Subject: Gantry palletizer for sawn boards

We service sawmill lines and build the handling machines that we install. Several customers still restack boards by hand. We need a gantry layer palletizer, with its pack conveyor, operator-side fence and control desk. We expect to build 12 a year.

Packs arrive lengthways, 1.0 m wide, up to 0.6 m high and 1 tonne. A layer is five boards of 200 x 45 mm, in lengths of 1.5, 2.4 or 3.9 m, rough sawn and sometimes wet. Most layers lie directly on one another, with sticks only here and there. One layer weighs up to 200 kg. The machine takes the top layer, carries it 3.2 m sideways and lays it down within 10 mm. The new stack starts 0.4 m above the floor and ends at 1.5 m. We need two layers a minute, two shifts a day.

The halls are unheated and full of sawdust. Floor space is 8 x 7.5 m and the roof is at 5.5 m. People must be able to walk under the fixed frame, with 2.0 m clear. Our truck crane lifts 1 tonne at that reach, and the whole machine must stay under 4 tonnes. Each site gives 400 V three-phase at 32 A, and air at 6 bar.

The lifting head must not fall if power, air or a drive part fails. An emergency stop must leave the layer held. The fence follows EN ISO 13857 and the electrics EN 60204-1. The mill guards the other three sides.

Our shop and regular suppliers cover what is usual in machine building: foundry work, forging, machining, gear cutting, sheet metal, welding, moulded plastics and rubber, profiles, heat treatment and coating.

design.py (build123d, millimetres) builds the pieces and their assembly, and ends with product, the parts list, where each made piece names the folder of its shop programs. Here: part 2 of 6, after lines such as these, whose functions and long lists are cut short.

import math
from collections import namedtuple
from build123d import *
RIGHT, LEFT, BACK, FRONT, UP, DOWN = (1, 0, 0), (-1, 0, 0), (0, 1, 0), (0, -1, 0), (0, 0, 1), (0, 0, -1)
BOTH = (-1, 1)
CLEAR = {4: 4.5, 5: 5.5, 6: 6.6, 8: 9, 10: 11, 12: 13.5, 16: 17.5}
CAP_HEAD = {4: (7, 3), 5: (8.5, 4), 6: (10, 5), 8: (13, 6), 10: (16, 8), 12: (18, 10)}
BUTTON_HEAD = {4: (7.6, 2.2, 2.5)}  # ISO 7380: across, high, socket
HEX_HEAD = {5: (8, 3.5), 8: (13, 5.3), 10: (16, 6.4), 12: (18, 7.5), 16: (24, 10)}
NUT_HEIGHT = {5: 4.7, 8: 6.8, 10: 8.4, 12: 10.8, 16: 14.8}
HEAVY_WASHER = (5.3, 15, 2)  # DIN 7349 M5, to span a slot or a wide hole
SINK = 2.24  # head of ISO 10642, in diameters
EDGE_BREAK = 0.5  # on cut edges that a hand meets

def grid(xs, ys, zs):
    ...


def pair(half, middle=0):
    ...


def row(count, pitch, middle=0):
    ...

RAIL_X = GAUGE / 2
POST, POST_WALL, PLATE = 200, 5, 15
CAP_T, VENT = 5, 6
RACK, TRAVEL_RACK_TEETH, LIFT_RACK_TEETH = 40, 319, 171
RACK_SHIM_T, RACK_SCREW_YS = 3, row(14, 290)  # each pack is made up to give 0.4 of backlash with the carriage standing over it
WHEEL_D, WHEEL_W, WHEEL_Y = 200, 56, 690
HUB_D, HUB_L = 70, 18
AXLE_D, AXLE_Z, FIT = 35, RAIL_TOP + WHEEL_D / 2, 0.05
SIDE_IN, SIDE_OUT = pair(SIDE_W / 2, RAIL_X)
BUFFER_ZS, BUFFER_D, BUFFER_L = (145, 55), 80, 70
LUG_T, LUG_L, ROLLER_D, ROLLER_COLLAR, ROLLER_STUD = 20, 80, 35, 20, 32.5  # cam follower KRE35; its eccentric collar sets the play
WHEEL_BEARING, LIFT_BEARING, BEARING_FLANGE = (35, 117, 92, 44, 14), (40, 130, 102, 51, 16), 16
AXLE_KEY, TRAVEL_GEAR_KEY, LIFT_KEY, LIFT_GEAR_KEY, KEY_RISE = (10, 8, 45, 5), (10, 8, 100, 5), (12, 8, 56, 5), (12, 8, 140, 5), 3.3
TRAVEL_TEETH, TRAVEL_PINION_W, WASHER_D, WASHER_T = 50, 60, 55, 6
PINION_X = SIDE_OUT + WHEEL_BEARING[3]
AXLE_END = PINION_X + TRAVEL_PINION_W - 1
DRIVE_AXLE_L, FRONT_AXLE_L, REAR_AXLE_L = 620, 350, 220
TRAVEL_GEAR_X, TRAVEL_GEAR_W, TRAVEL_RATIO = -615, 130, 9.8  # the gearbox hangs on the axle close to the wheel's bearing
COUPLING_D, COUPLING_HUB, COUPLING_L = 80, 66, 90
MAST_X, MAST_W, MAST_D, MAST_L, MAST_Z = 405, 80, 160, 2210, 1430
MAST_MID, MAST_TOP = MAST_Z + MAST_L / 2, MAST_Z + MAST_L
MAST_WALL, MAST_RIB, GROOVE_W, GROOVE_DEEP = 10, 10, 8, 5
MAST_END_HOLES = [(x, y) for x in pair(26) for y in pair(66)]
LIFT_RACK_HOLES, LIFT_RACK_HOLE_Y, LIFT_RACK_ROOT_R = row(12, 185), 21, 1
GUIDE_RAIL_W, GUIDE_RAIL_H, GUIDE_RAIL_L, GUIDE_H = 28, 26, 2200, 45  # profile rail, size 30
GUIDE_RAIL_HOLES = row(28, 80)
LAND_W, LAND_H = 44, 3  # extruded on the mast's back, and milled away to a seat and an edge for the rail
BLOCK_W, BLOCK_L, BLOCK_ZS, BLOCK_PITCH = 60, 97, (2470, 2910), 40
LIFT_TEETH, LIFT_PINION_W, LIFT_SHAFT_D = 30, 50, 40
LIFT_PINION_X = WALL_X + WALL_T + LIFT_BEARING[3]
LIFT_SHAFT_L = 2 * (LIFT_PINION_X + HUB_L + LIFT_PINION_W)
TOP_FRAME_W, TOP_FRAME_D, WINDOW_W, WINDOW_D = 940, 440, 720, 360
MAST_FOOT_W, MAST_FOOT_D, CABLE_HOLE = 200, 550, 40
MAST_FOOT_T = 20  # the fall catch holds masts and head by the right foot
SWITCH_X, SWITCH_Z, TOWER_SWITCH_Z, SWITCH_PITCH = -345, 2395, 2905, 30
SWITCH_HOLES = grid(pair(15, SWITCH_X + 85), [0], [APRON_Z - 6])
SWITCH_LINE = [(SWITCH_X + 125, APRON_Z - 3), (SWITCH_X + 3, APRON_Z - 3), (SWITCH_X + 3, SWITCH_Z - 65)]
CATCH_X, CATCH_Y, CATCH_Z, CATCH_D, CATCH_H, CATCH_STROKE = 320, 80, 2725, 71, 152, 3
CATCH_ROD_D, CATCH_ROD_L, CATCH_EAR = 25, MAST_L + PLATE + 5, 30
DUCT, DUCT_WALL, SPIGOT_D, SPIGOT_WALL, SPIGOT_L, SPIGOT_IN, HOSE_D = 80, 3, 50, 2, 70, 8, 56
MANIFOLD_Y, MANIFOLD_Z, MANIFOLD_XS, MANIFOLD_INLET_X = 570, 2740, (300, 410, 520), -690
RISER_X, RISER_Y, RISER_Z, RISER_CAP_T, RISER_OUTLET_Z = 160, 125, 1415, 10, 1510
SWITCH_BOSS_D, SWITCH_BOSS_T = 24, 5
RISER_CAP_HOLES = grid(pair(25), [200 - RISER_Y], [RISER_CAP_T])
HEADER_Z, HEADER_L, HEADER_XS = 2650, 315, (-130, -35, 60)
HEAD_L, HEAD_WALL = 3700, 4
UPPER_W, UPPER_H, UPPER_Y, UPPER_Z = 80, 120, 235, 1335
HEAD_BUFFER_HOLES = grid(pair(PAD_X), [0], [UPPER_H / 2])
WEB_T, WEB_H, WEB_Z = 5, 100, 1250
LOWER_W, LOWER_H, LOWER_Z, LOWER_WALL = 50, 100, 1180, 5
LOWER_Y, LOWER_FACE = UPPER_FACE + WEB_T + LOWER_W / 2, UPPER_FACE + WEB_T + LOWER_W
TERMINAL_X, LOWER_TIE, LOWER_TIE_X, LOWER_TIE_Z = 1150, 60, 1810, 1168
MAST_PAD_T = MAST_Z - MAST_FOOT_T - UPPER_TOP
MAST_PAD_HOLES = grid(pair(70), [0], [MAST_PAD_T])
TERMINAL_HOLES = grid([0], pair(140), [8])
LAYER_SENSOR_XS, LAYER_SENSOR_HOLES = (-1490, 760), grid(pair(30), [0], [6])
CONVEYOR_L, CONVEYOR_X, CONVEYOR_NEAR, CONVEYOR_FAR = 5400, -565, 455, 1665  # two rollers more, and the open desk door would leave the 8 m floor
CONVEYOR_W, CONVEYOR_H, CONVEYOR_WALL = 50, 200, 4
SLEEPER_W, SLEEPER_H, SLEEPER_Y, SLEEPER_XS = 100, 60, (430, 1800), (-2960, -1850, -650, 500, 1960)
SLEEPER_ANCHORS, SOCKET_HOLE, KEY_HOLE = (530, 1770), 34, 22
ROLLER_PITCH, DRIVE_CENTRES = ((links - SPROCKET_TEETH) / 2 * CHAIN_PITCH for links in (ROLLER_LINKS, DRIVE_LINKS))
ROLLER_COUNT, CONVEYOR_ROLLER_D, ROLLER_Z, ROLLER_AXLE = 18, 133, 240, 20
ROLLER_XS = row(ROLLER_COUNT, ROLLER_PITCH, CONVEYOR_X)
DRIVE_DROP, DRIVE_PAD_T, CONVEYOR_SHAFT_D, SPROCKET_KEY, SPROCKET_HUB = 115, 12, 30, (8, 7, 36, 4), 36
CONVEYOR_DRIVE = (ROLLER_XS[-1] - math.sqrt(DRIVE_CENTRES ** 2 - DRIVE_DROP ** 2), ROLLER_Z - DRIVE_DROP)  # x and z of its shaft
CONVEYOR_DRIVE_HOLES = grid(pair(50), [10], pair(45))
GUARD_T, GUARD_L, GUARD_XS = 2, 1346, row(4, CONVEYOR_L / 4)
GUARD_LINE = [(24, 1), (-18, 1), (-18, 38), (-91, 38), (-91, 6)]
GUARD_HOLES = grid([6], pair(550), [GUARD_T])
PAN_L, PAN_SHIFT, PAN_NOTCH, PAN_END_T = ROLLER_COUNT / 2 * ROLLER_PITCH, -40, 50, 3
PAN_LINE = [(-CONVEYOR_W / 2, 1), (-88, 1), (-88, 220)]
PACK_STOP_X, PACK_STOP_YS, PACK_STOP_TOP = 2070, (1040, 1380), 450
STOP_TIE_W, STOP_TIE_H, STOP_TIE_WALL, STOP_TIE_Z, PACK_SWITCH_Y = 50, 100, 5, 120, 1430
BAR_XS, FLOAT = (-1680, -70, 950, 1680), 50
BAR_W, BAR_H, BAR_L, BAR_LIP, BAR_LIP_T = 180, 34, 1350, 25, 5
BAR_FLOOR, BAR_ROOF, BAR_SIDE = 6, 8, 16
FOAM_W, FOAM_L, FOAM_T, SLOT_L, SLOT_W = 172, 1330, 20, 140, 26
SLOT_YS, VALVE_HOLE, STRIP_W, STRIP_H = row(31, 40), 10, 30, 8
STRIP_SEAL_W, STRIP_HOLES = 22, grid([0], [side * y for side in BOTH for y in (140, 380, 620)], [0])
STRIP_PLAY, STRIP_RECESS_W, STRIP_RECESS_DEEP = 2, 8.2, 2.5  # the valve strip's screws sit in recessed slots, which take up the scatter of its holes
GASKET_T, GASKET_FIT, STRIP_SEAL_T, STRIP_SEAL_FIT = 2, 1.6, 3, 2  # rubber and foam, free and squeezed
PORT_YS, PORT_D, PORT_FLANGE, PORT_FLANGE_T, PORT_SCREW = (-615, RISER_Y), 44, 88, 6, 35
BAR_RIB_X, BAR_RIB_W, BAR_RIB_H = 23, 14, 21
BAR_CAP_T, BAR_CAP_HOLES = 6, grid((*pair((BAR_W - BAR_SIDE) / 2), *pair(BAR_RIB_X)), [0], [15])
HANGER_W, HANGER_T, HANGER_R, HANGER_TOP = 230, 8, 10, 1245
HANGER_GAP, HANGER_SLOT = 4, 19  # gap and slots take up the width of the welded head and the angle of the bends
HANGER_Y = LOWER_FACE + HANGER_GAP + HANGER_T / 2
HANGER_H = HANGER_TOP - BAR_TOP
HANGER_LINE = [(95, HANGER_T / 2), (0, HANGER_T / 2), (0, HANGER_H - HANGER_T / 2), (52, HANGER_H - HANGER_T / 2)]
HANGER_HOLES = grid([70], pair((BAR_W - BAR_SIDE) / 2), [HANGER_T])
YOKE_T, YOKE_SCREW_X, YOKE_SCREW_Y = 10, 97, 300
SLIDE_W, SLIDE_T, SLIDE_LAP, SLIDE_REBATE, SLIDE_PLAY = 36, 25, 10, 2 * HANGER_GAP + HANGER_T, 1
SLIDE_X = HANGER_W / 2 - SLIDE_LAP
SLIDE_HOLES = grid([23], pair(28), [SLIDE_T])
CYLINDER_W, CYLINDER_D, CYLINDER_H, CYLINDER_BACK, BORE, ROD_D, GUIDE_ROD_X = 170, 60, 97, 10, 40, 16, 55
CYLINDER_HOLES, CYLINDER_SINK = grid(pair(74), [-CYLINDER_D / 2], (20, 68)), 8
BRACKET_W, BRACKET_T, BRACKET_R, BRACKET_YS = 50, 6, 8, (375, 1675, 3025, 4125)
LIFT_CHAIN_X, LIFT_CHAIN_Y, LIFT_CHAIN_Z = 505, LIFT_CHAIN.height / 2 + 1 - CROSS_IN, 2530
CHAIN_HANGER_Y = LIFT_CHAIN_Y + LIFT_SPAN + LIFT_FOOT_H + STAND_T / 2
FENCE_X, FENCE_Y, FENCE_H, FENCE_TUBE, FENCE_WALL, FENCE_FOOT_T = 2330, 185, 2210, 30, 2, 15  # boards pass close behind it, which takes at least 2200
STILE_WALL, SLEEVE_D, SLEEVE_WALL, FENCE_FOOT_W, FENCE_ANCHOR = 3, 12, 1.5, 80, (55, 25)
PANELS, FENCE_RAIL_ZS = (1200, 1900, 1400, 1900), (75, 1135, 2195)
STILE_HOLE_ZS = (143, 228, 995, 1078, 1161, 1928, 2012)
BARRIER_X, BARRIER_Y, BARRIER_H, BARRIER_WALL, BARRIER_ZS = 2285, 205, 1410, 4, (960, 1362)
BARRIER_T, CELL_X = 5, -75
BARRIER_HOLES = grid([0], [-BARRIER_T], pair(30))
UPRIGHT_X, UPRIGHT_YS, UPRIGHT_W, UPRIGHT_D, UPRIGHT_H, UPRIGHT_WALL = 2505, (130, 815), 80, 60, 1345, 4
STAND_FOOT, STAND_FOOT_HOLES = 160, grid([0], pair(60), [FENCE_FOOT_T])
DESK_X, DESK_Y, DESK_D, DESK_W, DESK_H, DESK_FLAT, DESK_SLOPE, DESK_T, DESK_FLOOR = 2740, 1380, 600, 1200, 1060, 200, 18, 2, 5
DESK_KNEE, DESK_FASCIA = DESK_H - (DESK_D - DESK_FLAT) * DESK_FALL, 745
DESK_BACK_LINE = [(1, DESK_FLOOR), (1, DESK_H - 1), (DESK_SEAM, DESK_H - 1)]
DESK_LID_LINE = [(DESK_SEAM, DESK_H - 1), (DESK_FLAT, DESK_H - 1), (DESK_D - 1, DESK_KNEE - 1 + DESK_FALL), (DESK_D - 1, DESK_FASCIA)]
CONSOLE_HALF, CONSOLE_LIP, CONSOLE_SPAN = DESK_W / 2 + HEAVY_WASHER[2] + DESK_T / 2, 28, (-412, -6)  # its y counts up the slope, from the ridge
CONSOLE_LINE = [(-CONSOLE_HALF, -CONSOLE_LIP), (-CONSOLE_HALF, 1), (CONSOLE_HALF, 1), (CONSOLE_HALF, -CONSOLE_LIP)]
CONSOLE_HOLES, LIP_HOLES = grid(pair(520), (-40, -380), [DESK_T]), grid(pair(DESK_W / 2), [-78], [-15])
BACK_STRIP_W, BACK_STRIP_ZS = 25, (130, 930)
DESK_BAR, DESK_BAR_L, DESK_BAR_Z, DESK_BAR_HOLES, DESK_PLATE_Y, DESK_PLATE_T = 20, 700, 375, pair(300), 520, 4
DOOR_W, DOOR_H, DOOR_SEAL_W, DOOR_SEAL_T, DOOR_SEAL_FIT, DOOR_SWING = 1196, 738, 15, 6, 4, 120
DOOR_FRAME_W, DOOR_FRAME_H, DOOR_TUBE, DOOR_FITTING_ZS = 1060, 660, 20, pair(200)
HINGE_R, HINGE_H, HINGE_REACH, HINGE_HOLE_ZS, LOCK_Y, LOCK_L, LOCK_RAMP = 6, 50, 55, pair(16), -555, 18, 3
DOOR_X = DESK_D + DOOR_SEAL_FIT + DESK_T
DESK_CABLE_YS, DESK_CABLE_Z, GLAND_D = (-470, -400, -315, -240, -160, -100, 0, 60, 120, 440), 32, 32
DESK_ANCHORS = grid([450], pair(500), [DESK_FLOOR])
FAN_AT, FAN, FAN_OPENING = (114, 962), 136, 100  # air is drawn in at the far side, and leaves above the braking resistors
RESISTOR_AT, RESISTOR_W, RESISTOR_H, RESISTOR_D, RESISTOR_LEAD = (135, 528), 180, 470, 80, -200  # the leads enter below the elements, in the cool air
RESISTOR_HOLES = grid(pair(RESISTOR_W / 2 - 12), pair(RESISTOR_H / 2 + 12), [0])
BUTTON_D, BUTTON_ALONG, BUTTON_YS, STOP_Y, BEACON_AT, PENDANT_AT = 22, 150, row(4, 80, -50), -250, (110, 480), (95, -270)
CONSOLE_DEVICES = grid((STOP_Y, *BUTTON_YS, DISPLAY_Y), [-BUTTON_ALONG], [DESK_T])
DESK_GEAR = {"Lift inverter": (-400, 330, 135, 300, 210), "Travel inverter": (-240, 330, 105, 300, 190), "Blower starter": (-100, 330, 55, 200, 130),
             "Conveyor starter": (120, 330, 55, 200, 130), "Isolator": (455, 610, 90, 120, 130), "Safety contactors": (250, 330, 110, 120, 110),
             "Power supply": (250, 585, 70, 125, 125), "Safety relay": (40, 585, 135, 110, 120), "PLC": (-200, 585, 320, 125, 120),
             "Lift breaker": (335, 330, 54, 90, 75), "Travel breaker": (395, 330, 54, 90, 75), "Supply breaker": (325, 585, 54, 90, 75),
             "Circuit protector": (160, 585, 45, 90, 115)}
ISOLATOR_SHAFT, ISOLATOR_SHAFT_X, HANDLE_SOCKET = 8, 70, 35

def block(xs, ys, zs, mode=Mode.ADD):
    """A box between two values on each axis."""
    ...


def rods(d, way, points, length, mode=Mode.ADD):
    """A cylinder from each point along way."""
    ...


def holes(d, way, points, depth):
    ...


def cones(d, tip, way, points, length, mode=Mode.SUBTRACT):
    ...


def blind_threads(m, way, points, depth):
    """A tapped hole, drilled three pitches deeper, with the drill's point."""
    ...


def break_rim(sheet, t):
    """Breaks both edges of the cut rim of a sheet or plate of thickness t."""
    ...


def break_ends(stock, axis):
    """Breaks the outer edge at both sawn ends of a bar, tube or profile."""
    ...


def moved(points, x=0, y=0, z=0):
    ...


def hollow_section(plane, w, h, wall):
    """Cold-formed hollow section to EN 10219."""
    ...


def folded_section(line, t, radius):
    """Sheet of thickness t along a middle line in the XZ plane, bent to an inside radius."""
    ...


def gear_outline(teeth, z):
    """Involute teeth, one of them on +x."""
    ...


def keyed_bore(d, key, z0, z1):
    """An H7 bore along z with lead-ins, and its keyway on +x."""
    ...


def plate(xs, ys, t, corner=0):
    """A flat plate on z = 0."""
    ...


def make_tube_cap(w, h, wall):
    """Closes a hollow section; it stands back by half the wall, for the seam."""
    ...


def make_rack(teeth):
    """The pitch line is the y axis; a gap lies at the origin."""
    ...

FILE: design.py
def make_switch_bracket():
    with BuildPart() as bracket:
        extrude(folded_section(SWITCH_LINE, BRACKET_T, BRACKET_R), 45, both=True)
        holes(CLEAR[5], UP, SWITCH_HOLES, BRACKET_T)
        holes(5, RIGHT, grid([SWITCH_X], [0], pair(SWITCH_PITCH / 2, SWITCH_Z)), BRACKET_T)
    return bracket.part


def make_manifold():
    with BuildPart() as duct:
        extrude(hollow_section(Plane.YZ, DUCT, DUCT, DUCT_WALL), SIDE_IN, both=True)
        holes(SPIGOT_D, UP, grid(MANIFOLD_XS, [0], [-DUCT / 2]), DUCT_WALL)
        holes(SPIGOT_D, DOWN, [(MANIFOLD_INLET_X, 0, DUCT / 2)], DUCT_WALL)
    return duct.part


def make_spigot():
    """Takes hose of 50 bore."""
    with BuildPart() as spigot:
        rods(SPIGOT_D, UP, [(0, 0, -SPIGOT_IN)], SPIGOT_L)
        holes(SPIGOT_D - 2 * SPIGOT_WALL, UP, [(0, 0, -SPIGOT_IN)], SPIGOT_L)
    return spigot.part


# Wheels, shafts and pinions, each about z with its keyways on +x

def make_wheel():
    with BuildPart() as wheel:
        Cylinder(WHEEL_D / 2, WHEEL_W)
        rods(HUB_D, UP, [(0, 0, WHEEL_W / 2)], HUB_L)
        chamfer(wheel.edges().filter_by(GeomType.CIRCLE).filter_by(lambda edge: edge.radius > HUB_D or edge.center().Z > WHEEL_W / 2 + 1), 1)
        keyed_bore(AXLE_D, AXLE_KEY, -WHEEL_W / 2, WHEEL_W / 2 + HUB_L)
        holes(8, RIGHT, [(-HUB_D / 2, 0, (WHEEL_W + HUB_L) / 2)], HUB_D / 2)
    return wheel.part


def make_travel_pinion():
    with BuildPart() as pinion:
        extrude(gear_outline(TRAVEL_TEETH, 0), TRAVEL_PINION_W)
        keyed_bore(AXLE_D, AXLE_KEY, 0, TRAVEL_PINION_W)
    return pinion.part


def make_lift_pinion():
    with BuildPart() as pinion:
        extrude(gear_outline(LIFT_TEETH, HUB_L), LIFT_PINION_W)
        rods(HUB_D, UP, [(0, 0, 0)], HUB_L)
        chamfer(pinion.edges().group_by(Axis.Z)[0], 1)
        keyed_bore(LIFT_SHAFT_D, LIFT_KEY, 0, HUB_L + LIFT_PINION_W)
        holes(8, RIGHT, [(-HUB_D / 2, 0, HUB_L / 2)], HUB_D / 2)
    return pinion.part


def make_shaft(d, length, keys=(), tapped=False):
    with BuildPart() as shaft:
        rods(d - FIT, UP, [(0, 0, 0)], length)
        chamfer(shaft.edges().filter_by(GeomType.CIRCLE), 1)
        for key, z in keys:
            with BuildSketch(Plane((d / 2 - key[3], 0, z), UP, RIGHT)):
                SlotOverall(key[2], key[0])
            extrude(amount=key[3], mode=Mode.SUBTRACT)
        if tapped:
            blind_threads(12, UP, [(0, 0, 0)], 24)
    return shaft.part


# Each key with its distance from the outer end of the shaft: the pinions', the wheel's, the gearbox's
FRONT_KEYS = [(AXLE_KEY, AXLE_END - PINION_X - TRAVEL_PINION_W / 2), (AXLE_KEY, AXLE_END - RAIL_X)]
DRIVE_KEYS = [*FRONT_KEYS, (TRAVEL_GEAR_KEY, AXLE_END + TRAVEL_GEAR_X)]
REAR_KEYS = [(AXLE_KEY, REAR_AXLE_L / 2)]
LIFT_KEYS = [*[(LIFT_KEY, z) for z in pair(LIFT_PINION_X + (HUB_L + LIFT_PINION_W) / 2, LIFT_SHAFT_L / 2)], (LIFT_GEAR_KEY, LIFT_SHAFT_L / 2)]
CROSS_SHAFT_L = 2 * AXLE_END - DRIVE_AXLE_L - FRONT_AXLE_L - 4


def make_drive_axle():
    return make_shaft(AXLE_D, DRIVE_AXLE_L, DRIVE_KEYS, True)


def make_front_axle():
    return make_shaft(AXLE_D, FRONT_AXLE_L, FRONT_KEYS, True)


def make_rear_axle():
    return make_shaft(AXLE_D, REAR_AXLE_L, REAR_KEYS)


def make_cross_shaft():
    return make_shaft(AXLE_D, CROSS_SHAFT_L)


def make_lift_shaft():
    return make_shaft(LIFT_SHAFT_D, LIFT_SHAFT_L, LIFT_KEYS)


def make_end_washer():
    with BuildPart() as washer:
        rods(WASHER_D, UP, [(0, 0, 0)], WASHER_T)
        holes(CLEAR[12], UP, [(0, 0, 0)], WASHER_T)
    return washer.part


# Masts

def mast_section():
    """Outline and hollow of the extrusion: a rib for the rack on -x, grooves outside and in front, a land for the rail at the back, metal for screws in the corners."""
    w, d, half = MAST_W / 2, MAST_D / 2, GROOVE_W / 2
    front = [(-half, -d), (-half, GROOVE_DEEP - d), (half, GROOVE_DEEP - d), (half, -d)]
    side = [point for y in row(3, 40) for point in ((w, y - half), (w - GROOVE_DEEP, y - half), (w - GROOVE_DEEP, y + half), (w, y + half))]
    rib = [(-w, LIFT_RACK_HOLE_Y + 15), (-w - MAST_RIB, LIFT_RACK_HOLE_Y + 15), (-w - MAST_RIB, LIFT_RACK_HOLE_Y - 15), (-w, LIFT_RACK_HOLE_Y - 15)]
    half_hollow = [(12, 12 - d), (12, 26 - d), (w - MAST_WALL, 26 - d), (w - MAST_WALL, d - 26), (12, d - 26), (12, d - 12)]
    land = [(LAND_W / 2, d), (LAND_W / 2, d + LAND_H), (-LAND_W / 2, d + LAND_H), (-LAND_W / 2, d)]
    return [(-w, -d), *front, (w, -d), *side, (w, d), *land, (-w, d), *rib], half_hollow + [(-x, -y) for x, y in half_hollow]


def make_mast():
    """Its holes are symmetric about its middle, so the left mast is the right one upside down."""
    outline, hollow = mast_section()
    with BuildPart() as mast:
        with BuildSketch():
            Polygon(*outline, align=None)
            Polygon(*hollow, align=None, mode=Mode.SUBTRACT)
        extrude(amount=MAST_L / 2, both=True)
        block((-GUIDE_RAIL_W / 2, LAND_W / 2), (MAST_D / 2, MAST_D / 2 + LAND_H), pair(MAST_L / 2), Mode.SUBTRACT)
        for end in BOTH:
            blind_threads(12, (0, 0, -end), [(x, y, end * MAST_L / 2) for x, y in MAST_END_HOLES], 30)
        holes(8, FRONT, grid([0], [MAST_D / 2], GUIDE_RAIL_HOLES), 12)
        holes(8, RIGHT, grid([-MAST_W / 2 - MAST_RIB], [LIFT_RACK_HOLE_Y], LIFT_RACK_HOLES), MAST_RIB + MAST_WALL)
    return mast.part


def make_lift_rack():
    """Its teeth are induction hardened, and round at the root."""
    with BuildPart() as rack:
        add(make_rack(LIFT_RACK_TEETH))
        fillet(rack.edges().filter_by(Axis.X).group_by(Axis.Z)[1], LIFT_RACK_ROOT_R)
        holes(CLEAR[8], RIGHT, grid([-RACK / 2], LIFT_RACK_HOLES, [-LIFT_RACK_HOLE_Y]), RACK)
    return rack.part


def make_top_frame():
    """Ties the masts; the lift motor passes through its window."""
    with BuildPart() as frame:
        with BuildSketch():
            RectangleRounded(TOP_FRAME_W, TOP_FRAME_D, 5)
            with Locations((LIFT_CHAIN_X - 20, CHAIN_HANGER_Y + 15)):
                RectangleRounded(120, 60, 5)
            RectangleRounded(WINDOW_W, WINDOW_D, 10, mode=Mode.SUBTRACT)
            with Locations((CATCH_X - CATCH_EAR, CATCH_Y - CATCH_EAR)):
                RectangleRounded(100, 150, 10, align=(Align.MIN, Align.MIN))
        extrude(amount=PLATE)
        break_rim(frame, PLATE)
        holes(CATCH_ROD_D + 1, UP, [(CATCH_X, CATCH_Y, 0)], PLATE)
        holes(CLEAR[12], UP, [(middle + x, y, 0) for middle in pair(MAST_X) for x, y in MAST_END_HOLES], PLATE)
        holes(CLEAR[8], UP, [(RISER_X + x, RISER_Y + y, 0) for x, y, _ in RISER_CAP_HOLES], PLATE)
        holes(CABLE_HOLE, UP, [(MAST_X, 0, 0)], PLATE)
    return frame.part


def make_mast_foot():
    """On the right, its ear takes the catch rod."""
    with BuildPart() as foot:
        with BuildSketch():
            RectangleRounded(MAST_FOOT_W, MAST_FOOT_D, 5)
            with Locations((CATCH_X - MAST_X, CATCH_Y)):
                RectangleRounded(2 * CATCH_EAR, 4 * CATCH_EAR, 10)
        extrude(amount=MAST_FOOT_T)
        break_rim(foot, MAST_FOOT_T)
        holes(CLEAR[16], UP, [(CATCH_X - MAST_X, CATCH_Y, 0)], MAST_FOOT_T)
        holes(CLEAR[12], UP, [(x, y, 0) for x, y in MAST_END_HOLES], MAST_FOOT_T)
        holes(CLEAR[16], UP, [(x, y, 0) for x, _, _ in MAST_PAD_HOLES for y in pair(UPPER_Y)], MAST_FOOT_T)
        holes(CABLE_HOLE, UP, [(0, 0, 0)], MAST_FOOT_T)
    return foot.part


def make_riser():
    with BuildPart() as riser:
        extrude(hollow_section(Plane.XY.offset(RISER_Z), DUCT, DUCT, DUCT_WALL), MAST_TOP - RISER_CAP_T - RISER_Z)
        holes(SPIGOT_D, LEFT, [(DUCT / 2, 0, RISER_OUTLET_Z)], DUCT_WALL)
        holes(SPIGOT_D, RIGHT, [(-DUCT / 2, 0, HEADER_Z)], DUCT_WALL)
        holes(VENT, RIGHT, [(-DUCT / 2, 0, RISER_OUTLET_Z)], DUCT_WALL)
    return riser.part


def make_switch_boss():
    with BuildPart() as boss:
        rods(SWITCH_BOSS_D, UP, [(0, 0, 0)], SWITCH_BOSS_T)
        holes(5, UP, [(0, 0, 0)], SWITCH_BOSS_T)
    return boss.part


def make_header():
    with BuildPart() as header:
        extrude(hollow_section(Plane.YZ.offset(RISER_X - DUCT / 2), DUCT, DUCT, DUCT_WALL), -HEADER_L)
        holes(SPIGOT_D, UP, grid(HEADER_XS, [0], [-DUCT / 2]), DUCT_WALL)
    return header.part


def make_header_cap():
    return make_tube_cap(DUCT, DUCT, DUCT_WALL)


def make_riser_floor():
    with BuildPart() as floor:
        add(make_header_cap())
        holes(SPIGOT_D, UP, [(0, 0, 0)], CAP_T)
    return floor.part


def make_riser_cap():
    with BuildPart() as cap:
        plate(pair(DUCT / 2 + 2), (-DUCT / 2 - 2, TOP_FRAME_D / 2 - RISER_Y), RISER_CAP_T, 5)
        holes(8, DOWN, RISER_CAP_HOLES, RISER_CAP_T)
    return cap.part


# Head

def make_upper_beam():
    with BuildPart() as tube:
        extrude(hollow_section(Plane.YZ, UPPER_W, UPPER_H, HEAD_WALL), HEAD_L / 2, both=True)
        break_ends(tube, Axis.X)
        holes(VENT, UP, [(0, 0, -UPPER_H / 2)], HEAD_WALL)
        holes(8, DOWN, HEAD_BUFFER_HOLES, HEAD_WALL)
        holes(CLEAR[16], DOWN, [(mast + x, 0, UPPER_H / 2) for mast in pair(MAST_X) for x, _, _ in MAST_PAD_HOLES], HEAD_WALL)  # for the head bolts' tips
    return tube.part


def make_cylinder_pad():
    with BuildPart() as pad:
        block(pair(HANGER_W / 2), (CYLINDER_D / 2, CYLINDER_D / 2 + CYLINDER_BACK), (0, CYLINDER_H - 2))
        holes(8, BACK, moved(CYLINDER_HOLES, y=CYLINDER_D), CYLINDER_BACK)
    return pad.part


def make_lower_beam(side):
    """Its outer face is toward side."""
    with BuildPart() as tube:
        extrude(hollow_section(Plane.YZ, LOWER_W, LOWER_H, LOWER_WALL), HEAD_L / 2, both=True)
        break_ends(tube, Axis.X)
        holes(5, (0, -side, 0), [(middle + edge * (SLIDE_X + x), side * LOWER_W / 2, z) for middle in BAR_XS for edge in BOTH for x, z, _ in SLIDE_HOLES], LOWER_WALL)
        if side < 0:
            holes(5, DOWN, [(middle + x, 0, LOWER_H / 2) for middle in LAYER_SENSOR_XS for x, _, _ in LAYER_SENSOR_HOLES], LOWER_WALL)
    return tube.part


def make_front_lower_beam():
    return make_lower_beam(-1)


def make_rear_lower_beam():
    return make_lower_beam(1)


def make_head_web():
    with BuildPart() as web:
        Box(HEAD_L, WEB_T, WEB_H)
        break_ends(web, Axis.X)
    return web.part


def make_upper_tie():
    """Any of the ties can take the valve terminal; the threads vent the others."""
    with BuildPart() as tie:
        extrude(hollow_section(Plane.XZ, UPPER_W, UPPER_H, HEAD_WALL), UPPER_Y - UPPER_W / 2, both=True)
        break_ends(tie, Axis.Y)
        holes(4, DOWN, [(x, y, UPPER_H / 2) for x, y, _ in TERMINAL_HOLES], HEAD_WALL)
    return tie.part


def make_lower_tie():
    with BuildPart() as tie:
        extrude(hollow_section(Plane.XZ, LOWER_TIE, LOWER_TIE, HEAD_WALL), LOWER_Y - LOWER_W / 2, both=True)
        holes(VENT, UP, [(0, 0, -LOWER_TIE / 2)], HEAD_WALL)
    return tie.part


def make_upper_cap():
    return make_tube_cap(UPPER_W, UPPER_H, HEAD_WALL)


def make_lower_cap():
    return make_tube_cap(LOWER_W, LOWER_H, LOWER_WALL)


def make_mast_pad():
    with BuildPart() as pad:
        block(pair(MAST_FOOT_W / 2), pair(25), (0, MAST_PAD_T))
        holes(16, DOWN, MAST_PAD_HOLES, MAST_PAD_T)
    return pad.part


def make_riser_seat():
    with BuildPart() as seat:
        plate(pair(50), (-45, UPPER_Y + 20 - RISER_Y), PLATE, 5)
        holes(SPIGOT_D + 10, UP, [(0, 0, 0)], PLATE)
    return seat.part


def make_hanger():
    with BuildPart() as hanger:
        extrude(folded_section(HANGER_LINE, HANGER_T, HANGER_R), HANGER_W / 2, both=True)
        with BuildSketch():
            with Locations(*[(x, y) for x, y, _ in HANGER_HOLES]):
                SlotOverall(HANGER_SLOT, CLEAR[8])
        extrude(amount=HANGER_T, mode=Mode.SUBTRACT)
        holes(8, DOWN, grid([HANGER_Y - YOKE_SCREW_Y], pair(YOKE_SCREW_X), [HANGER_H]), HANGER_T)
    return hanger.part


def make_hanger_guide():
    with BuildPart() as guide:
        block((0, SLIDE_W), pair(LOWER_H / 2), (0, SLIDE_T))
        block((0, SLIDE_LAP + SLIDE_PLAY), pair(LOWER_H / 2), (0, SLIDE_REBATE), Mode.SUBTRACT)
        holes(CLEAR[6], DOWN, SLIDE_HOLES, SLIDE_T)  # wide for their M5 screws, to set the guide to its hanger
    return guide.part


def bar_section():
    """Outline and vacuum chamber of the extrusion. The valve strip slides in freely between two ribs; screws then draw it down on their ledges, which set the seal's squeeze."""
    w, seal, ledge, (inner, outer) = BAR_W / 2, STRIP_SEAL_W / 2 + 1, BAR_FLOOR + STRIP_SEAL_FIT, pair(BAR_RIB_W / 2, BAR_RIB_X)
    outline = [(w, 0), (w, BAR_H - BAR_LIP_T), (w + BAR_LIP, BAR_H - BAR_LIP_T), (w + BAR_LIP, BAR_H)]
    chamber = [(seal, BAR_FLOOR), (seal, ledge), (inner, ledge), (inner, BAR_RIB_H), (outer, BAR_RIB_H), (outer, BAR_FLOOR), (w - BAR_SIDE, BAR_FLOOR), (w - BAR_SIDE, BAR_H - BAR_ROOF)]
    return [half + [(-x, z) for x, z in half[::-1]] for half in (outline, chamber)]


def make_suction_bar():
    outline, chamber = bar_section()
    with BuildPart() as bar:
        with BuildSketch(Plane.XZ):
            Polygon(*outline, align=None)
            Polygon(*chamber, align=None, mode=Mode.SUBTRACT)
        extrude(amount=BAR_L / 2, both=True)
        break_ends(bar, Axis.Y)
        holes(VALVE_HOLE, UP, grid([0], SLOT_YS, [0]), BAR_FLOOR)
        for width, depth in ((STRIP_RECESS_W, STRIP_RECESS_DEEP), (CLEAR[4], BAR_FLOOR)):
            with BuildSketch():
                with Locations(*STRIP_HOLES):
                    SlotCenterToCenter(STRIP_PLAY, width, rotation=90)
            extrude(amount=depth, mode=Mode.SUBTRACT)
        holes(PORT_D, DOWN, grid([0], PORT_YS, [BAR_H]), BAR_ROOF)
        holes(6, DOWN, [(0, y, BAR_H) for port in PORT_YS for y in pair(PORT_SCREW, port)], BAR_ROOF)
        for end in BOTH:
            blind_threads(8, DOWN, [(y, end * (HANGER_Y - x), BAR_H) for x, y, _ in HANGER_HOLES], 20)
            blind_threads(6, (0, -end, 0), moved(BAR_CAP_HOLES, y=end * BAR_L / 2), 16)
    return bar.part


def make_strip_seal():
    with BuildPart() as seal:
        plate(pair(STRIP_SEAL_W / 2), pair(BAR_L / 2), STRIP_SEAL_T)
        holes(CLEAR[4], UP, STRIP_HOLES, STRIP_SEAL_T)
        holes(VALVE_HOLE, UP, grid([0], SLOT_YS, [0]), STRIP_SEAL_T)
    return seal.part


def make_bar_end(t):
    with BuildPart() as end:
        block(pair(BAR_W / 2), (0, t), (0, BAR_H))
        holes(CLEAR[6], BACK, BAR_CAP_HOLES, t)
    return end.part


def make_bar_cap():
    return make_bar_end(BAR_CAP_T)


def make_cap_gasket():
    return make_bar_end(GASKET_T)


def make_port_disc(t, bore):
    with BuildPart() as disc:
        rods(PORT_FLANGE, UP, [(0, 0, 0)], t)
        holes(CLEAR[6], UP, grid([0], pair(PORT_SCREW), [0]), t)
        if bore:
            holes(bore, UP, [(0, 0, 0)], t)
    return disc.part


def make_port_gasket():
    return make_port_disc(GASKET_T, PORT_D)


def make_port_blank():
    return make_port_disc(PORT_FLANGE_T, 0)


def make_foam_pad():
    with BuildPart() as foam:
        with BuildSketch():
            Rectangle(FOAM_W, FOAM_L)
            with Locations(*[(0, y) for y in SLOT_YS]):
                SlotOverall(SLOT_L, SLOT_W, mode=Mode.SUBTRACT)
        extrude(amount=FOAM_T)
    return foam.part


# Conveyor

CONVEYOR_MID = SLEEPER_H + CONVEYOR_H / 2
ROLLER_SPAN = (CONVEYOR_NEAR + CONVEYOR_W / 2, CONVEYOR_FAR - CONVEYOR_W / 2)


def roller_holes(y):
    return grid([x - CONVEYOR_X for x in ROLLER_XS], [y], [ROLLER_Z - CONVEYOR_MID])


def make_near_conveyor_side():
    """The rollers' axles plug into its inner wall."""
    with BuildPart() as side:
        extrude(hollow_section(Plane.YZ, CONVEYOR_W, CONVEYOR_H, CONVEYOR_WALL), CONVEYOR_L / 2, both=True)
        break_ends(side, Axis.X)
        holes(ROLLER_AXLE + 0.5, FRONT, roller_holes(CONVEYOR_W / 2), CONVEYOR_WALL)
    return side.part


def make_far_conveyor_side():
    """One screw holds each axle to its inner wall, so a roller comes out alone."""
    with BuildPart() as side:
        extrude(hollow_section(Plane.YZ, CONVEYOR_W, CONVEYOR_H, CONVEYOR_WALL), CONVEYOR_L / 2, both=True)
        break_ends(side, Axis.X)
        holes(CLEAR[12], BACK, roller_holes(-CONVEYOR_W / 2), CONVEYOR_WALL)
        holes(KEY_HOLE, FRONT, roller_holes(CONVEYOR_W / 2), CONVEYOR_WALL)
        cones(KEY_HOLE + 2 * EDGE_BREAK, KEY_HOLE, FRONT, roller_holes(CONVEYOR_W / 2), EDGE_BREAK)
        holes(CONVEYOR_SHAFT_D + 10, FRONT, [(CONVEYOR_DRIVE[0] - CONVEYOR_X, CONVEYOR_W / 2, CONVEYOR_DRIVE[1] - CONVEYOR_MID)], CONVEYOR_W)
        holes(4, DOWN, [(middle + y, x, CONVEYOR_H / 2) for middle in GUARD_XS for x, y, _ in GUARD_HOLES], CONVEYOR_WALL)
    return side.part


def make_conveyor_cap():
    return make_tube_cap(CONVEYOR_W, CONVEYOR_H, CONVEYOR_WALL)


def make_sleeper():
    with BuildPart() as sleeper:
        extrude(hollow_section(Plane.XZ.offset(-SLEEPER_Y[0]), SLEEPER_W, SLEEPER_H, CONVEYOR_WALL), SLEEPER_Y[1] - SLEEPER_Y[0], dir=BACK)
        chamfer(sleeper.faces().filter_by(Axis.Y).edges(), EDGE_BREAK)
        holes(SOCKET_HOLE, DOWN, grid([0], SLEEPER_ANCHORS, [SLEEPER_H / 2]), CONVEYOR_WALL)
        holes(CLEAR[12], UP, grid([0], SLEEPER_ANCHORS, [-SLEEPER_H / 2]), CONVEYOR_WALL)
    return sleeper.part


def make_drive_pad():
    with BuildPart() as pad:
        block(pair(62), (-DRIVE_PAD_T, 0), pair(57))
        holes(CONVEYOR_SHAFT_D + 10, FRONT, [(0, 0, 0)], DRIVE_PAD_T)
        holes(8, FRONT, [(x, 0, z) for x, _, z in CONVEYOR_DRIVE_HOLES], DRIVE_PAD_T)
    return pad.part


def make_chain_guard():
    with BuildPart() as guard:
        extrude(folded_section(GUARD_LINE, GUARD_T, GUARD_T), GUARD_L / 2, both=True)
        break_rim(guard, GUARD_T)
        holes(CLEAR[4], DOWN, GUARD_HOLES, GUARD_T)
    return guard.part


def make_chain_pan():
    """Shuts the chains in from below and from the rollers' side; the hubs drop into its notches, and the guard's lip laps its edge."""
    with BuildPart() as pan:
        extrude(folded_section(PAN_LINE, GUARD_T, GUARD_T), PAN_L / 2, both=True)
        with BuildSketch(Plane.YZ.offset(PAN_LINE[-1][0])):
            with Locations(*[(y, ROLLER_Z - SLEEPER_H + PAN_NOTCH) for y in row(ROLLER_COUNT // 2, ROLLER_PITCH, PAN_SHIFT)]):
                SlotCenterToCenter(2 * PAN_NOTCH, PAN_NOTCH, rotation=90)
        extrude(amount=GUARD_T, both=True, mode=Mode.SUBTRACT)
        break_rim(pan, GUARD_T)
    return pan.part


def make_pan_end():
    side, wall, top = PAN_LINE[0][0], PAN_LINE[-1][0] + GUARD_T / 2, CONVEYOR_H + GUARD_LINE[2][1] - GUARD_T
    with BuildPart() as end:
        with BuildSketch(Plane.XZ):
            Polygon((side, GUARD_T), (side, top), (wall, top), (wall, 3 * GUARD_T), (wall + 2 * GUARD_T, GUARD_T), align=None)
        extrude(amount=PAN_END_T / 2, both=True)
    return end.part


def make_stop_tie():
    with BuildPart() as tie:
        extrude(hollow_section(Plane.XZ.offset(-ROLLER_SPAN[0]), STOP_TIE_W, STOP_TIE_H, STOP_TIE_WALL), ROLLER_SPAN[1] - ROLLER_SPAN[0], dir=BACK)
        holes(5, RIGHT, grid([-STOP_TIE_W / 2], [PACK_SWITCH_Y], pair(SWITCH_PITCH / 2)), STOP_TIE_WALL)
    return tie.part


def make_pack_stop():
    with BuildPart() as stop:
        block((0, PLATE), PACK_STOP_YS, (STOP_TIE_Z - STOP_TIE_H / 2, PACK_STOP_TOP))
        fillet(stop.edges().filter_by(Axis.X).group_by(Axis.Z)[-1], 20)
        break_rim(stop, PLATE)
    return stop.part


# Fence, light barrier and uprights

def make_fence_stile():
    with BuildPart() as stile:
        extrude(hollow_section(Plane.XY.offset(FENCE_FOOT_T), FENCE_TUBE, FENCE_TUBE, STILE_WALL), FENCE_H - FENCE_FOOT_T)
        chamfer(stile.edges().group_by(Axis.Z)[-1], EDGE_BREAK)
        holes(SLEEVE_D + 0.5, BACK, grid([0], [-FENCE_TUBE / 2], STILE_HOLE_ZS), FENCE_TUBE)
        for side in BOTH:
            cones(SLEEVE_D + 0.5 + EDGE_BREAK, SLEEVE_D + 0.5, (0, -side, 0), grid([0], [side * FENCE_TUBE / 2], STILE_HOLE_ZS), EDGE_BREAK / 2)
    return stile.part


def make_fence_sleeve():
    """Passes through two stiles, so that their bolt cannot crush them."""
    with BuildPart() as sleeve:
        Cylinder(SLEEVE_D / 2, 2 * FENCE_TUBE)
        Cylinder(SLEEVE_D / 2 - SLEEVE_WALL, 2 * FENCE_TUBE, mode=Mode.SUBTRACT)
    return sleeve.part

def make_fence_rail(panel):
    with BuildPart() as rail:
        extrude(hollow_section(Plane.XZ, FENCE_TUBE, FENCE_TUBE, FENCE_WALL), panel / 2 - FENCE_TUBE, both=True)
        holes(4, UP, [(0, 0, -FENCE_TUBE / 2)], FENCE_WALL)  # a vent
    return rail.part


def make_short_fence_rail():
    return make_fence_rail(PANELS[0])


def make_long_fence_rail():
    return make_fence_rail(PANELS[1])


def make_middle_fence_rail():
    return make_fence_rail(PANELS[2])


def make_fence_foot():
    with BuildPart() as foot:
        block((-FENCE_TUBE / 2 - 5, 90), (-FENCE_TUBE / 2, FENCE_FOOT_W - FENCE_TUBE / 2), pair(FENCE_FOOT_T / 2))
        holes(CLEAR[10], UP, [(*FENCE_ANCHOR, -FENCE_FOOT_T / 2)], FENCE_FOOT_T)
    return foot.part


def make_barrier_post():
    with BuildPart() as post:
        extrude(hollow_section(Plane.XY.offset(FENCE_FOOT_T), FENCE_TUBE, FENCE_TUBE, BARRIER_WALL), BARRIER_H - FENCE_FOOT_T)
        chamfer(post.edges().group_by(Axis.Z)[-1], EDGE_BREAK)
        holes(4, BACK, [(0, -FENCE_TUBE / 2, middle + z) for middle in BARRIER_ZS for _, _, z in BARRIER_HOLES], BARRIER_WALL)
    return post.part


def make_barrier_plate():
    with BuildPart() as holder:
        block((CELL_X - 45, 20), (-BARRIER_T, 0), pair(48))
        holes(CLEAR[4], BACK, BARRIER_HOLES, BARRIER_T)
        holes(5, BACK, grid(pair(30, CELL_X), [-BARRIER_T], [0]), BARRIER_T)
    return holder.part


def make_upright():
    with BuildPart() as upright:
        extrude(hollow_section(Plane.XY.offset(FENCE_FOOT_T), UPRIGHT_W, UPRIGHT_D, UPRIGHT_WALL), UPRIGHT_H - FENCE_FOOT_T)
        chamfer(upright.edges().group_by(Axis.Z)[-1], EDGE_BREAK)
    return upright.part


def make_upright_foot():
    with BuildPart() as foot:
        plate(pair(STAND_FOOT / 2 - 20), pair(STAND_FOOT / 2), FENCE_FOOT_T, 5)
        holes(CLEAR[10], DOWN, STAND_FOOT_HOLES, FENCE_FOOT_T)
    return foot.part


# Desk; its origin is on the floor, in the middle of its back

RIDGE = Pos(DESK_FLAT, 0, DESK_H - 1) * Rot(0, DESK_SLOPE, 0)
CONSOLE = RIDGE * Pos(0, 0, DESK_T / 2) * Rot(0, 0, 90)  # on the lid's slope, x across the desk


def on_lid(points):
    return [(CONSOLE * Pos(point)).position for point in points]


def fan_screws(y):
    return grid(pair(FAN / 2 - 8, FAN_AT[0]), [y], [FAN_AT[1]])


def back_strip_screws(y):
    return grid([BACK_STRIP_W / 2], [y], BACK_STRIP_ZS)


def make_desk_side():
    with BuildPart() as side:
        with BuildSketch(Plane.XZ):
            Polygon((0, DESK_FLOOR), (DESK_D, DESK_FLOOR), (DESK_D, DESK_KNEE), (DESK_FLAT, DESK_H), (0, DESK_H), align=None)
            with Locations(FAN_AT):
                RectangleRounded(FAN_OPENING, FAN_OPENING, 3, mode=Mode.SUBTRACT)
        extrude(amount=DESK_T / 2, both=True)
        break_rim(side, DESK_T)
        holes(CLEAR[5], BACK, fan_screws(-DESK_T / 2) + back_strip_screws(-DESK_T / 2), DESK_T)
        holes(CLEAR[5], BACK, on_lid(LIP_HOLES[:1]), DESK_W)
    return side.part


HANDLE_AT = (DESK_T + DESK_BAR + DESK_PLATE_T + ISOLATOR_SHAFT_X, DESK_GEAR["Isolator"][1])


def make_far_desk_side():
    with BuildPart() as side:
        add(make_desk_side())
        holes(BUTTON_D + 0.5, BACK, [(HANDLE_AT[0], -DESK_T / 2, HANDLE_AT[1])], DESK_T)
        holes(CLEAR[5], BACK, [(JAMB_X, -DESK_T / 2, DESK_BAR_Z + middle + z) for middle in DOOR_FITTING_ZS for z in HINGE_HOLE_ZS], DESK_T)
    return side.part


def make_near_desk_side():
    with BuildPart() as side:
        add(make_desk_side())
        holes(CLEAR[5], BACK, [(RESISTOR_AT[0] + x, -DESK_T / 2, RESISTOR_AT[1] + z) for x, z, _ in RESISTOR_HOLES], DESK_T)
        holes(GLAND_D + 0.5, BACK, [(RESISTOR_AT[0], -DESK_T / 2, RESISTOR_AT[1] + RESISTOR_LEAD)], DESK_T)
    return side.part


def make_back_strip():
    """Covers the seam between a side and the back."""
    with BuildPart() as strip:
        block((0, BACK_STRIP_W), pair(DESK_T / 2), (DESK_FLOOR, DESK_H))
        break_rim(strip, DESK_T)
        holes(CLEAR[5], BACK, back_strip_screws(-DESK_T / 2), DESK_T)
    return strip.part


def make_desk_floor():
    with BuildPart() as floor:
        plate((0, DESK_D), pair(DESK_W / 2), DESK_FLOOR)
        break_rim(floor, DESK_FLOOR)
        holes(CLEAR[10], DOWN, DESK_ANCHORS, DESK_FLOOR)
    return floor.part


def make_desk_back():
    with BuildPart() as back:
        extrude(folded_section(DESK_BACK_LINE, DESK_T, DESK_T), DESK_W / 2 - DESK_T, both=True)
        break_rim(back, DESK_T)
        holes(GLAND_D + 0.5, RIGHT, grid([0], DESK_CABLE_YS, [DESK_CABLE_Z]), DESK_T)
        holes(BUTTON_D + 0.5, DOWN, [(*BEACON_AT, DESK_H)], DESK_T)
    return back.part


def make_desk_lid():
    with BuildPart() as lid:
        extrude(folded_section(DESK_LID_LINE, DESK_T, DESK_T), DESK_W / 2 - DESK_T, both=True)
        break_rim(lid, DESK_T)
        holes(BUTTON_D + 0.5, -CONSOLE.z_axis.direction, on_lid(CONSOLE_DEVICES), 3 * DESK_T)
        holes(CLEAR[5], -CONSOLE.z_axis.direction, on_lid(CONSOLE_HOLES), 3 * DESK_T)
    return lid.part


def make_console_cover():
    """Lies on the lid under the controls, with a lip down each side."""
    with BuildPart() as cover:
        extrude(Pos(0, CONSOLE_SPAN[0], 0) * folded_section(CONSOLE_LINE, DESK_T, DESK_T), CONSOLE_SPAN[1] - CONSOLE_SPAN[0], dir=BACK)
        break_rim(cover, DESK_T)
        holes(BUTTON_D + 0.5, DOWN, CONSOLE_DEVICES, DESK_T)
        holes(CLEAR[5], DOWN, CONSOLE_HOLES, DESK_T)
        for side, point in zip(BOTH, LIP_HOLES):
            holes(CLEAR[5], (side, 0, 0), [point], HEAVY_WASHER[2] + DESK_T)
    return cover.part


# The door's origin is the middle of its outer face, and a hinge's is on its pin
HINGE_PINS, LOCK_HOLES = grid([HINGE_R], [DESK_W / 2 + HINGE_R], DOOR_FITTING_ZS), grid([0], [LOCK_Y], DOOR_FITTING_ZS)
JAMB_X = DESK_D - DESK_BAR / 2
HINGE_DOOR_HOLES, HINGE_JAMB_HOLES = grid([0], [-HINGE_REACH], HINGE_HOLE_ZS), grid([JAMB_X - DOOR_X - HINGE_R], [0], HINGE_HOLE_ZS)
DESK_PLATE_HOLES = grid([DESK_PLATE_T], pair(DESK_PLATE_Y), [DESK_BAR_Z + z for z in DESK_BAR_HOLES])


def make_desk_door():
    with BuildPart() as door:
        block((-DESK_T, 0), pair(DOOR_W / 2), pair(DOOR_H / 2))
        fillet(door.edges().filter_by(Axis.X), DESK_T)
        break_rim(door, DESK_T)
        holes(CLEAR[5], LEFT, [point for _, y, z in HINGE_PINS for point in moved(HINGE_DOOR_HOLES, 0, y, z)], DESK_T)
        holes(BUTTON_D + 0.5, LEFT, LOCK_HOLES, DESK_T)
    return door.part


def make_door_tube(length):
    """Four of them make a frame that stiffens the door."""
    with BuildPart() as tube:
        extrude(hollow_section(Plane.XY, DOOR_TUBE, DOOR_TUBE, DESK_T), length / 2, both=True)
        holes(4, RIGHT, [(-DOOR_TUBE / 2, 0, 0)], DESK_T)
    return tube.part


def make_door_rail():
    return make_door_tube(DOOR_FRAME_W)


def make_door_stile():
    return make_door_tube(DOOR_FRAME_H - 2 * DOOR_TUBE)


def make_door_jamb():
    """Either one can take the hinges."""
    with BuildPart() as jamb:
        Box(DESK_BAR, DESK_BAR, DESK_BAR_L)
        holes(5, FRONT, [(0, DESK_BAR / 2, middle + z) for middle in DOOR_FITTING_ZS for z in HINGE_HOLE_ZS], DESK_BAR)
    return jamb.part


def make_door_sill():
    """One below and one above the jambs close the face that the door seals on."""
    with BuildPart() as sill:
        Box(DESK_BAR, DESK_W - 2 * DESK_T, DESK_BAR)
    return sill.part


def make_desk_bar():
    with BuildPart() as bar:
        Box(DESK_BAR, DESK_BAR, DESK_BAR_L)
        holes(6, LEFT, grid([DESK_BAR / 2], [0], DESK_BAR_HOLES), DESK_BAR)
    return bar.part


def gear_screws(name, x):
    y, z, _, height, _ = DESK_GEAR[name]
    return grid([x], [y], pair(height / 2 + 8, z))


def make_mounting_plate():
    with BuildPart() as mount:
        block((0, DESK_PLATE_T), pair(DESK_PLATE_Y + 25), pair(320, DESK_BAR_Z))
        holes(CLEAR[6], LEFT, DESK_PLATE_HOLES, DESK_PLATE_T)
        holes(4, LEFT, [point for name in DESK_GEAR for point in gear_screws(name, DESK_PLATE_T)], DESK_PLATE_T)
    return mount.part


# Bought: fasteners

def shank(m, length):
    rods(m, DOWN, [(0, 0, 0)], length - 0.6)
    cones(m, m - 1.2, DOWN, [(0, 0, 0.6 - length)], 0.6, Mode.ADD)


def hexagon(flats, z0, z1, mode=Mode.ADD):
    with BuildSketch(Plane.XY.offset(z0)) as outline:
        RegularPolygon(flats / 2, 6, major_radius=False)
    extrude(outline.sketch, z1 - z0, mode=mode)


def make_cap_screw(m, length):
    with BuildPart() as screw:
        rods(CAP_HEAD[m][0], UP, [(0, 0, 0)], m)
        hexagon(CAP_HEAD[m][1], 0.45 * m, m, Mode.SUBTRACT)
        shank(m, length)
    return screw.part


def make_button_screw(m, length):
    across, high, socket = BUTTON_HEAD[m]
    with BuildPart() as screw:
        rods(across, UP, [(0, 0, 0)], high / 4)
        cones(across, across / 2, UP, [(0, 0, high / 4)], 0.75 * high, Mode.ADD)
        hexagon(socket, 0.4 * high, high, Mode.SUBTRACT)
        shank(m, length)
    return screw.part


def make_hex_bolt(m, length):
    with BuildPart() as bolt:
        hexagon(HEX_HEAD[m][0], 0, HEX_HEAD[m][1])
        shank(m, length)
    return bolt.part


def make_countersunk_screw(m, length):
    with BuildPart() as screw:
        shank(m, length)
        cones(SINK * m, m, DOWN, [(0, 0, 0)], (SINK - 1) * m / 2, Mode.ADD)
        hexagon(0.6 * m, -0.44 * m, 0, Mode.SUBTRACT)
    return screw.part


def make_set_screw(m, length):
    with BuildPart() as screw:
        shank(m, length)
        hexagon(m / 2, -0.4 * length, 0, Mode.SUBTRACT)
    return screw.part


def make_tapping_screw(d, length):
    with BuildPart() as screw:
        rods(1.9 * d, UP, [(0, 0, 0)], 0.8 * d)
        fillet(screw.edges().group_by(Axis.Z)[-1], 0.4 * d)
        shank(d, length)
    return screw.part


def make_nut(m, height=None):
    with BuildPart() as nut:
        hexagon(HEX_HEAD[m][0], 0, height or NUT_HEIGHT[m])
        holes(m, UP, [(0, 0, 0)], NUT_HEIGHT[m])
    return nut.part


def make_washer(bore, outside, t):
    with BuildPart() as washer:
        rods(outside, UP, [(0, 0, 0)], t)
        holes(bore, UP, [(0, 0, 0)], t)
    return washer.part


def make_rack_shim():
    with BuildPart() as shim:
        with BuildSketch():
            RectangleRounded(30, 35, 2)
            with Locations((-10, 0)):
                SlotCenterToCenter(20, CLEAR[8], mode=Mode.SUBTRACT)
        extrude(amount=RACK_SHIM_T)
    return shim.part


EARTH_STUD_L = 20


def make_earth_stud():
    """Weld stud with its ring lugs and nut."""
    with BuildPart() as stud:
        rods(6, UP, [(0, 0, 0)], EARTH_STUD_L)
        rods(12, UP, [(0, 0, 0)], 8)
        hexagon(10, 8, 13)
    return stud.part


def make_anchor(m, grip):
    """What stands above the floor of a resin-bonded stud, with its washer and nut."""
    with BuildPart() as anchor:
        rods(m, UP, [(0, 0, -grip)], grip + 3.2 * m)
        rods(1.9 * m, UP, [(0, 0, 0)], 2.5)
        hexagon(HEX_HEAD[m][0], 2.5, 2.5 + NUT_HEIGHT[m])
    return anchor.part


def make_key(key, d):
    with BuildPart() as part:
        with BuildSketch(Plane((d / 2 - key[3], 0, 0), UP, RIGHT)):
            SlotOverall(key[2], key[0])
        extrude(amount=key[1])
    return part.part


# Bought: bearings, guides and drives

def make_bearing_housing(bearing):
    bore, square, pitch, height, hole = bearing
    with BuildPart() as housing:
        plate(pair(square / 2), pair(square / 2), BEARING_FLANGE, 12)
        cones(bore + 56, bore + 50, UP, [(0, 0, BEARING_FLANGE)], height - 12 - BEARING_FLANGE, Mode.ADD)
        holes(bore + 14, UP, [(0, 0, 0)], height)
        holes(bore + 30.1, UP, [(0, 0, 9.95)], 17.1)
        holes(hole, UP, grid(pair(pitch / 2), pair(pitch / 2), [0]), height)
    return housing.part


def make_bearing_insert(bearing):
    bore, _, _, height, _ = bearing
    with BuildPart() as insert:
        rods(bore + 13.9, UP, [(0, 0, 1)], height - 1)
        rods(bore + 30, UP, [(0, 0, 10)], 17)
        holes(bore, UP, [(0, 0, 0)], height)
        holes(6, RIGHT, [(-bore, 0, height - 6)], bore)
    return insert.part


def make_coupling():
    """Two clamp hubs, with a pack of steel discs between their flanges."""
    with BuildPart() as coupling:
        Cylinder(COUPLING_HUB / 2, COUPLING_L)
        for end in BOTH:
            rods(COUPLING_D, (0, 0, end), [(0, 0, 3 * end)], 10)
            block((0, COUPLING_D), pair(1), (15 * end, COUPLING_L * end), Mode.SUBTRACT)
        Cylinder((AXLE_D - FIT) / 2, COUPLING_L, mode=Mode.SUBTRACT)
        rods(12, BACK, grid([25], [-22], (*pair(23), *pair(37))), 44)
    return coupling.part


def make_side_roller():
    with BuildPart() as roller:
        rods(16, UP, [(0, 0, 0)], ROLLER_STUD)
        rods(ROLLER_COLLAR - FIT, UP, [(0, 0, 0)], 14)
        rods(27.6, DOWN, [(0, 0, 0)], 19.6)
        rods(ROLLER_D, DOWN, [(0, 0, -0.8)], 18)
        hexagon(8, -19.6, -14, Mode.SUBTRACT)
        hexagon(8, ROLLER_STUD - 6, ROLLER_STUD, Mode.SUBTRACT)  # on the rail, the eccentric is set and held from above
    return roller.part


def make_buffer():
    with BuildPart() as buffer:
        with BuildSketch(Plane.XZ):
            Polygon((0, 0), (BUFFER_D / 2, 0), (BUFFER_D / 2, 12), (BUFFER_D / 2 - 9, 40), (14, BUFFER_L), (0, BUFFER_L), align=None)
        revolve(axis=Axis.Z)
        fillet(buffer.edges().group_by(Axis.Z)[-1], 10)
        shank(12, 18)
    return buffer.part


def make_round_buffer(d, height, m, stud):
    with BuildPart() as buffer:
        rods(d, UP, [(0, 0, 0)], height)
        fillet(buffer.edges().group_by(Axis.Z)[-1], 3)
        shank(m, stud)
    return buffer.part


def make_guide_rail():
    with BuildPart() as rail:
        block(pair(GUIDE_RAIL_W / 2), (0, GUIDE_RAIL_H), pair(GUIDE_RAIL_L / 2))
        for side in BOTH:
            block((side * 11, side * GUIDE_RAIL_W), (10, 17), pair(GUIDE_RAIL_L), Mode.SUBTRACT)
        holes(CLEAR[8], BACK, grid([0], [0], GUIDE_RAIL_HOLES), GUIDE_RAIL_H)
        holes(14, BACK, grid([0], [14], GUIDE_RAIL_HOLES), GUIDE_RAIL_H)
    return rail.part


def make_guide_block():
    with BuildPart() as slider:
        block(pair(BLOCK_W / 2), (6, GUIDE_H), pair(BLOCK_L / 2))
        block(pair(GUIDE_RAIL_W / 2 + 0.05), (17 - 0.05, GUIDE_RAIL_H + 0.05), pair(BLOCK_L), Mode.SUBTRACT)
        block(pair(11.05), (0, 17), pair(BLOCK_L), Mode.SUBTRACT)
        block(pair(GUIDE_RAIL_W / 2 + 0.05), (0, 10.05), pair(BLOCK_L), Mode.SUBTRACT)
        holes(8, FRONT, grid(pair(BLOCK_PITCH / 2), [GUIDE_H], pair(BLOCK_PITCH / 2)), 13)
    return slider.part


def make_motor(motor):
    """Finned frame with the stator, about z; the flange is on z = 0 and the terminal box on +x."""
    d, length, _ = motor
    with BuildPart() as frame:
        rods(d, UP, [(0, 0, 0)], 16)
        with BuildSketch(Plane.XY.offset(16)):
            Circle(d / 2 - 14)
            with PolarLocations(d / 2 - 10, 28):
                Rectangle(16, 4)
        extrude(amount=length - 16)
        block((d / 2 - 25, d / 2 + 48), pair(52), (length - 135, length - 25))
        holes(d / 2 + 1, UP, [(0, 0, 40)], length - 70)
        holes(30.1, UP, [(0, 0, 0)], length)
    return frame.part
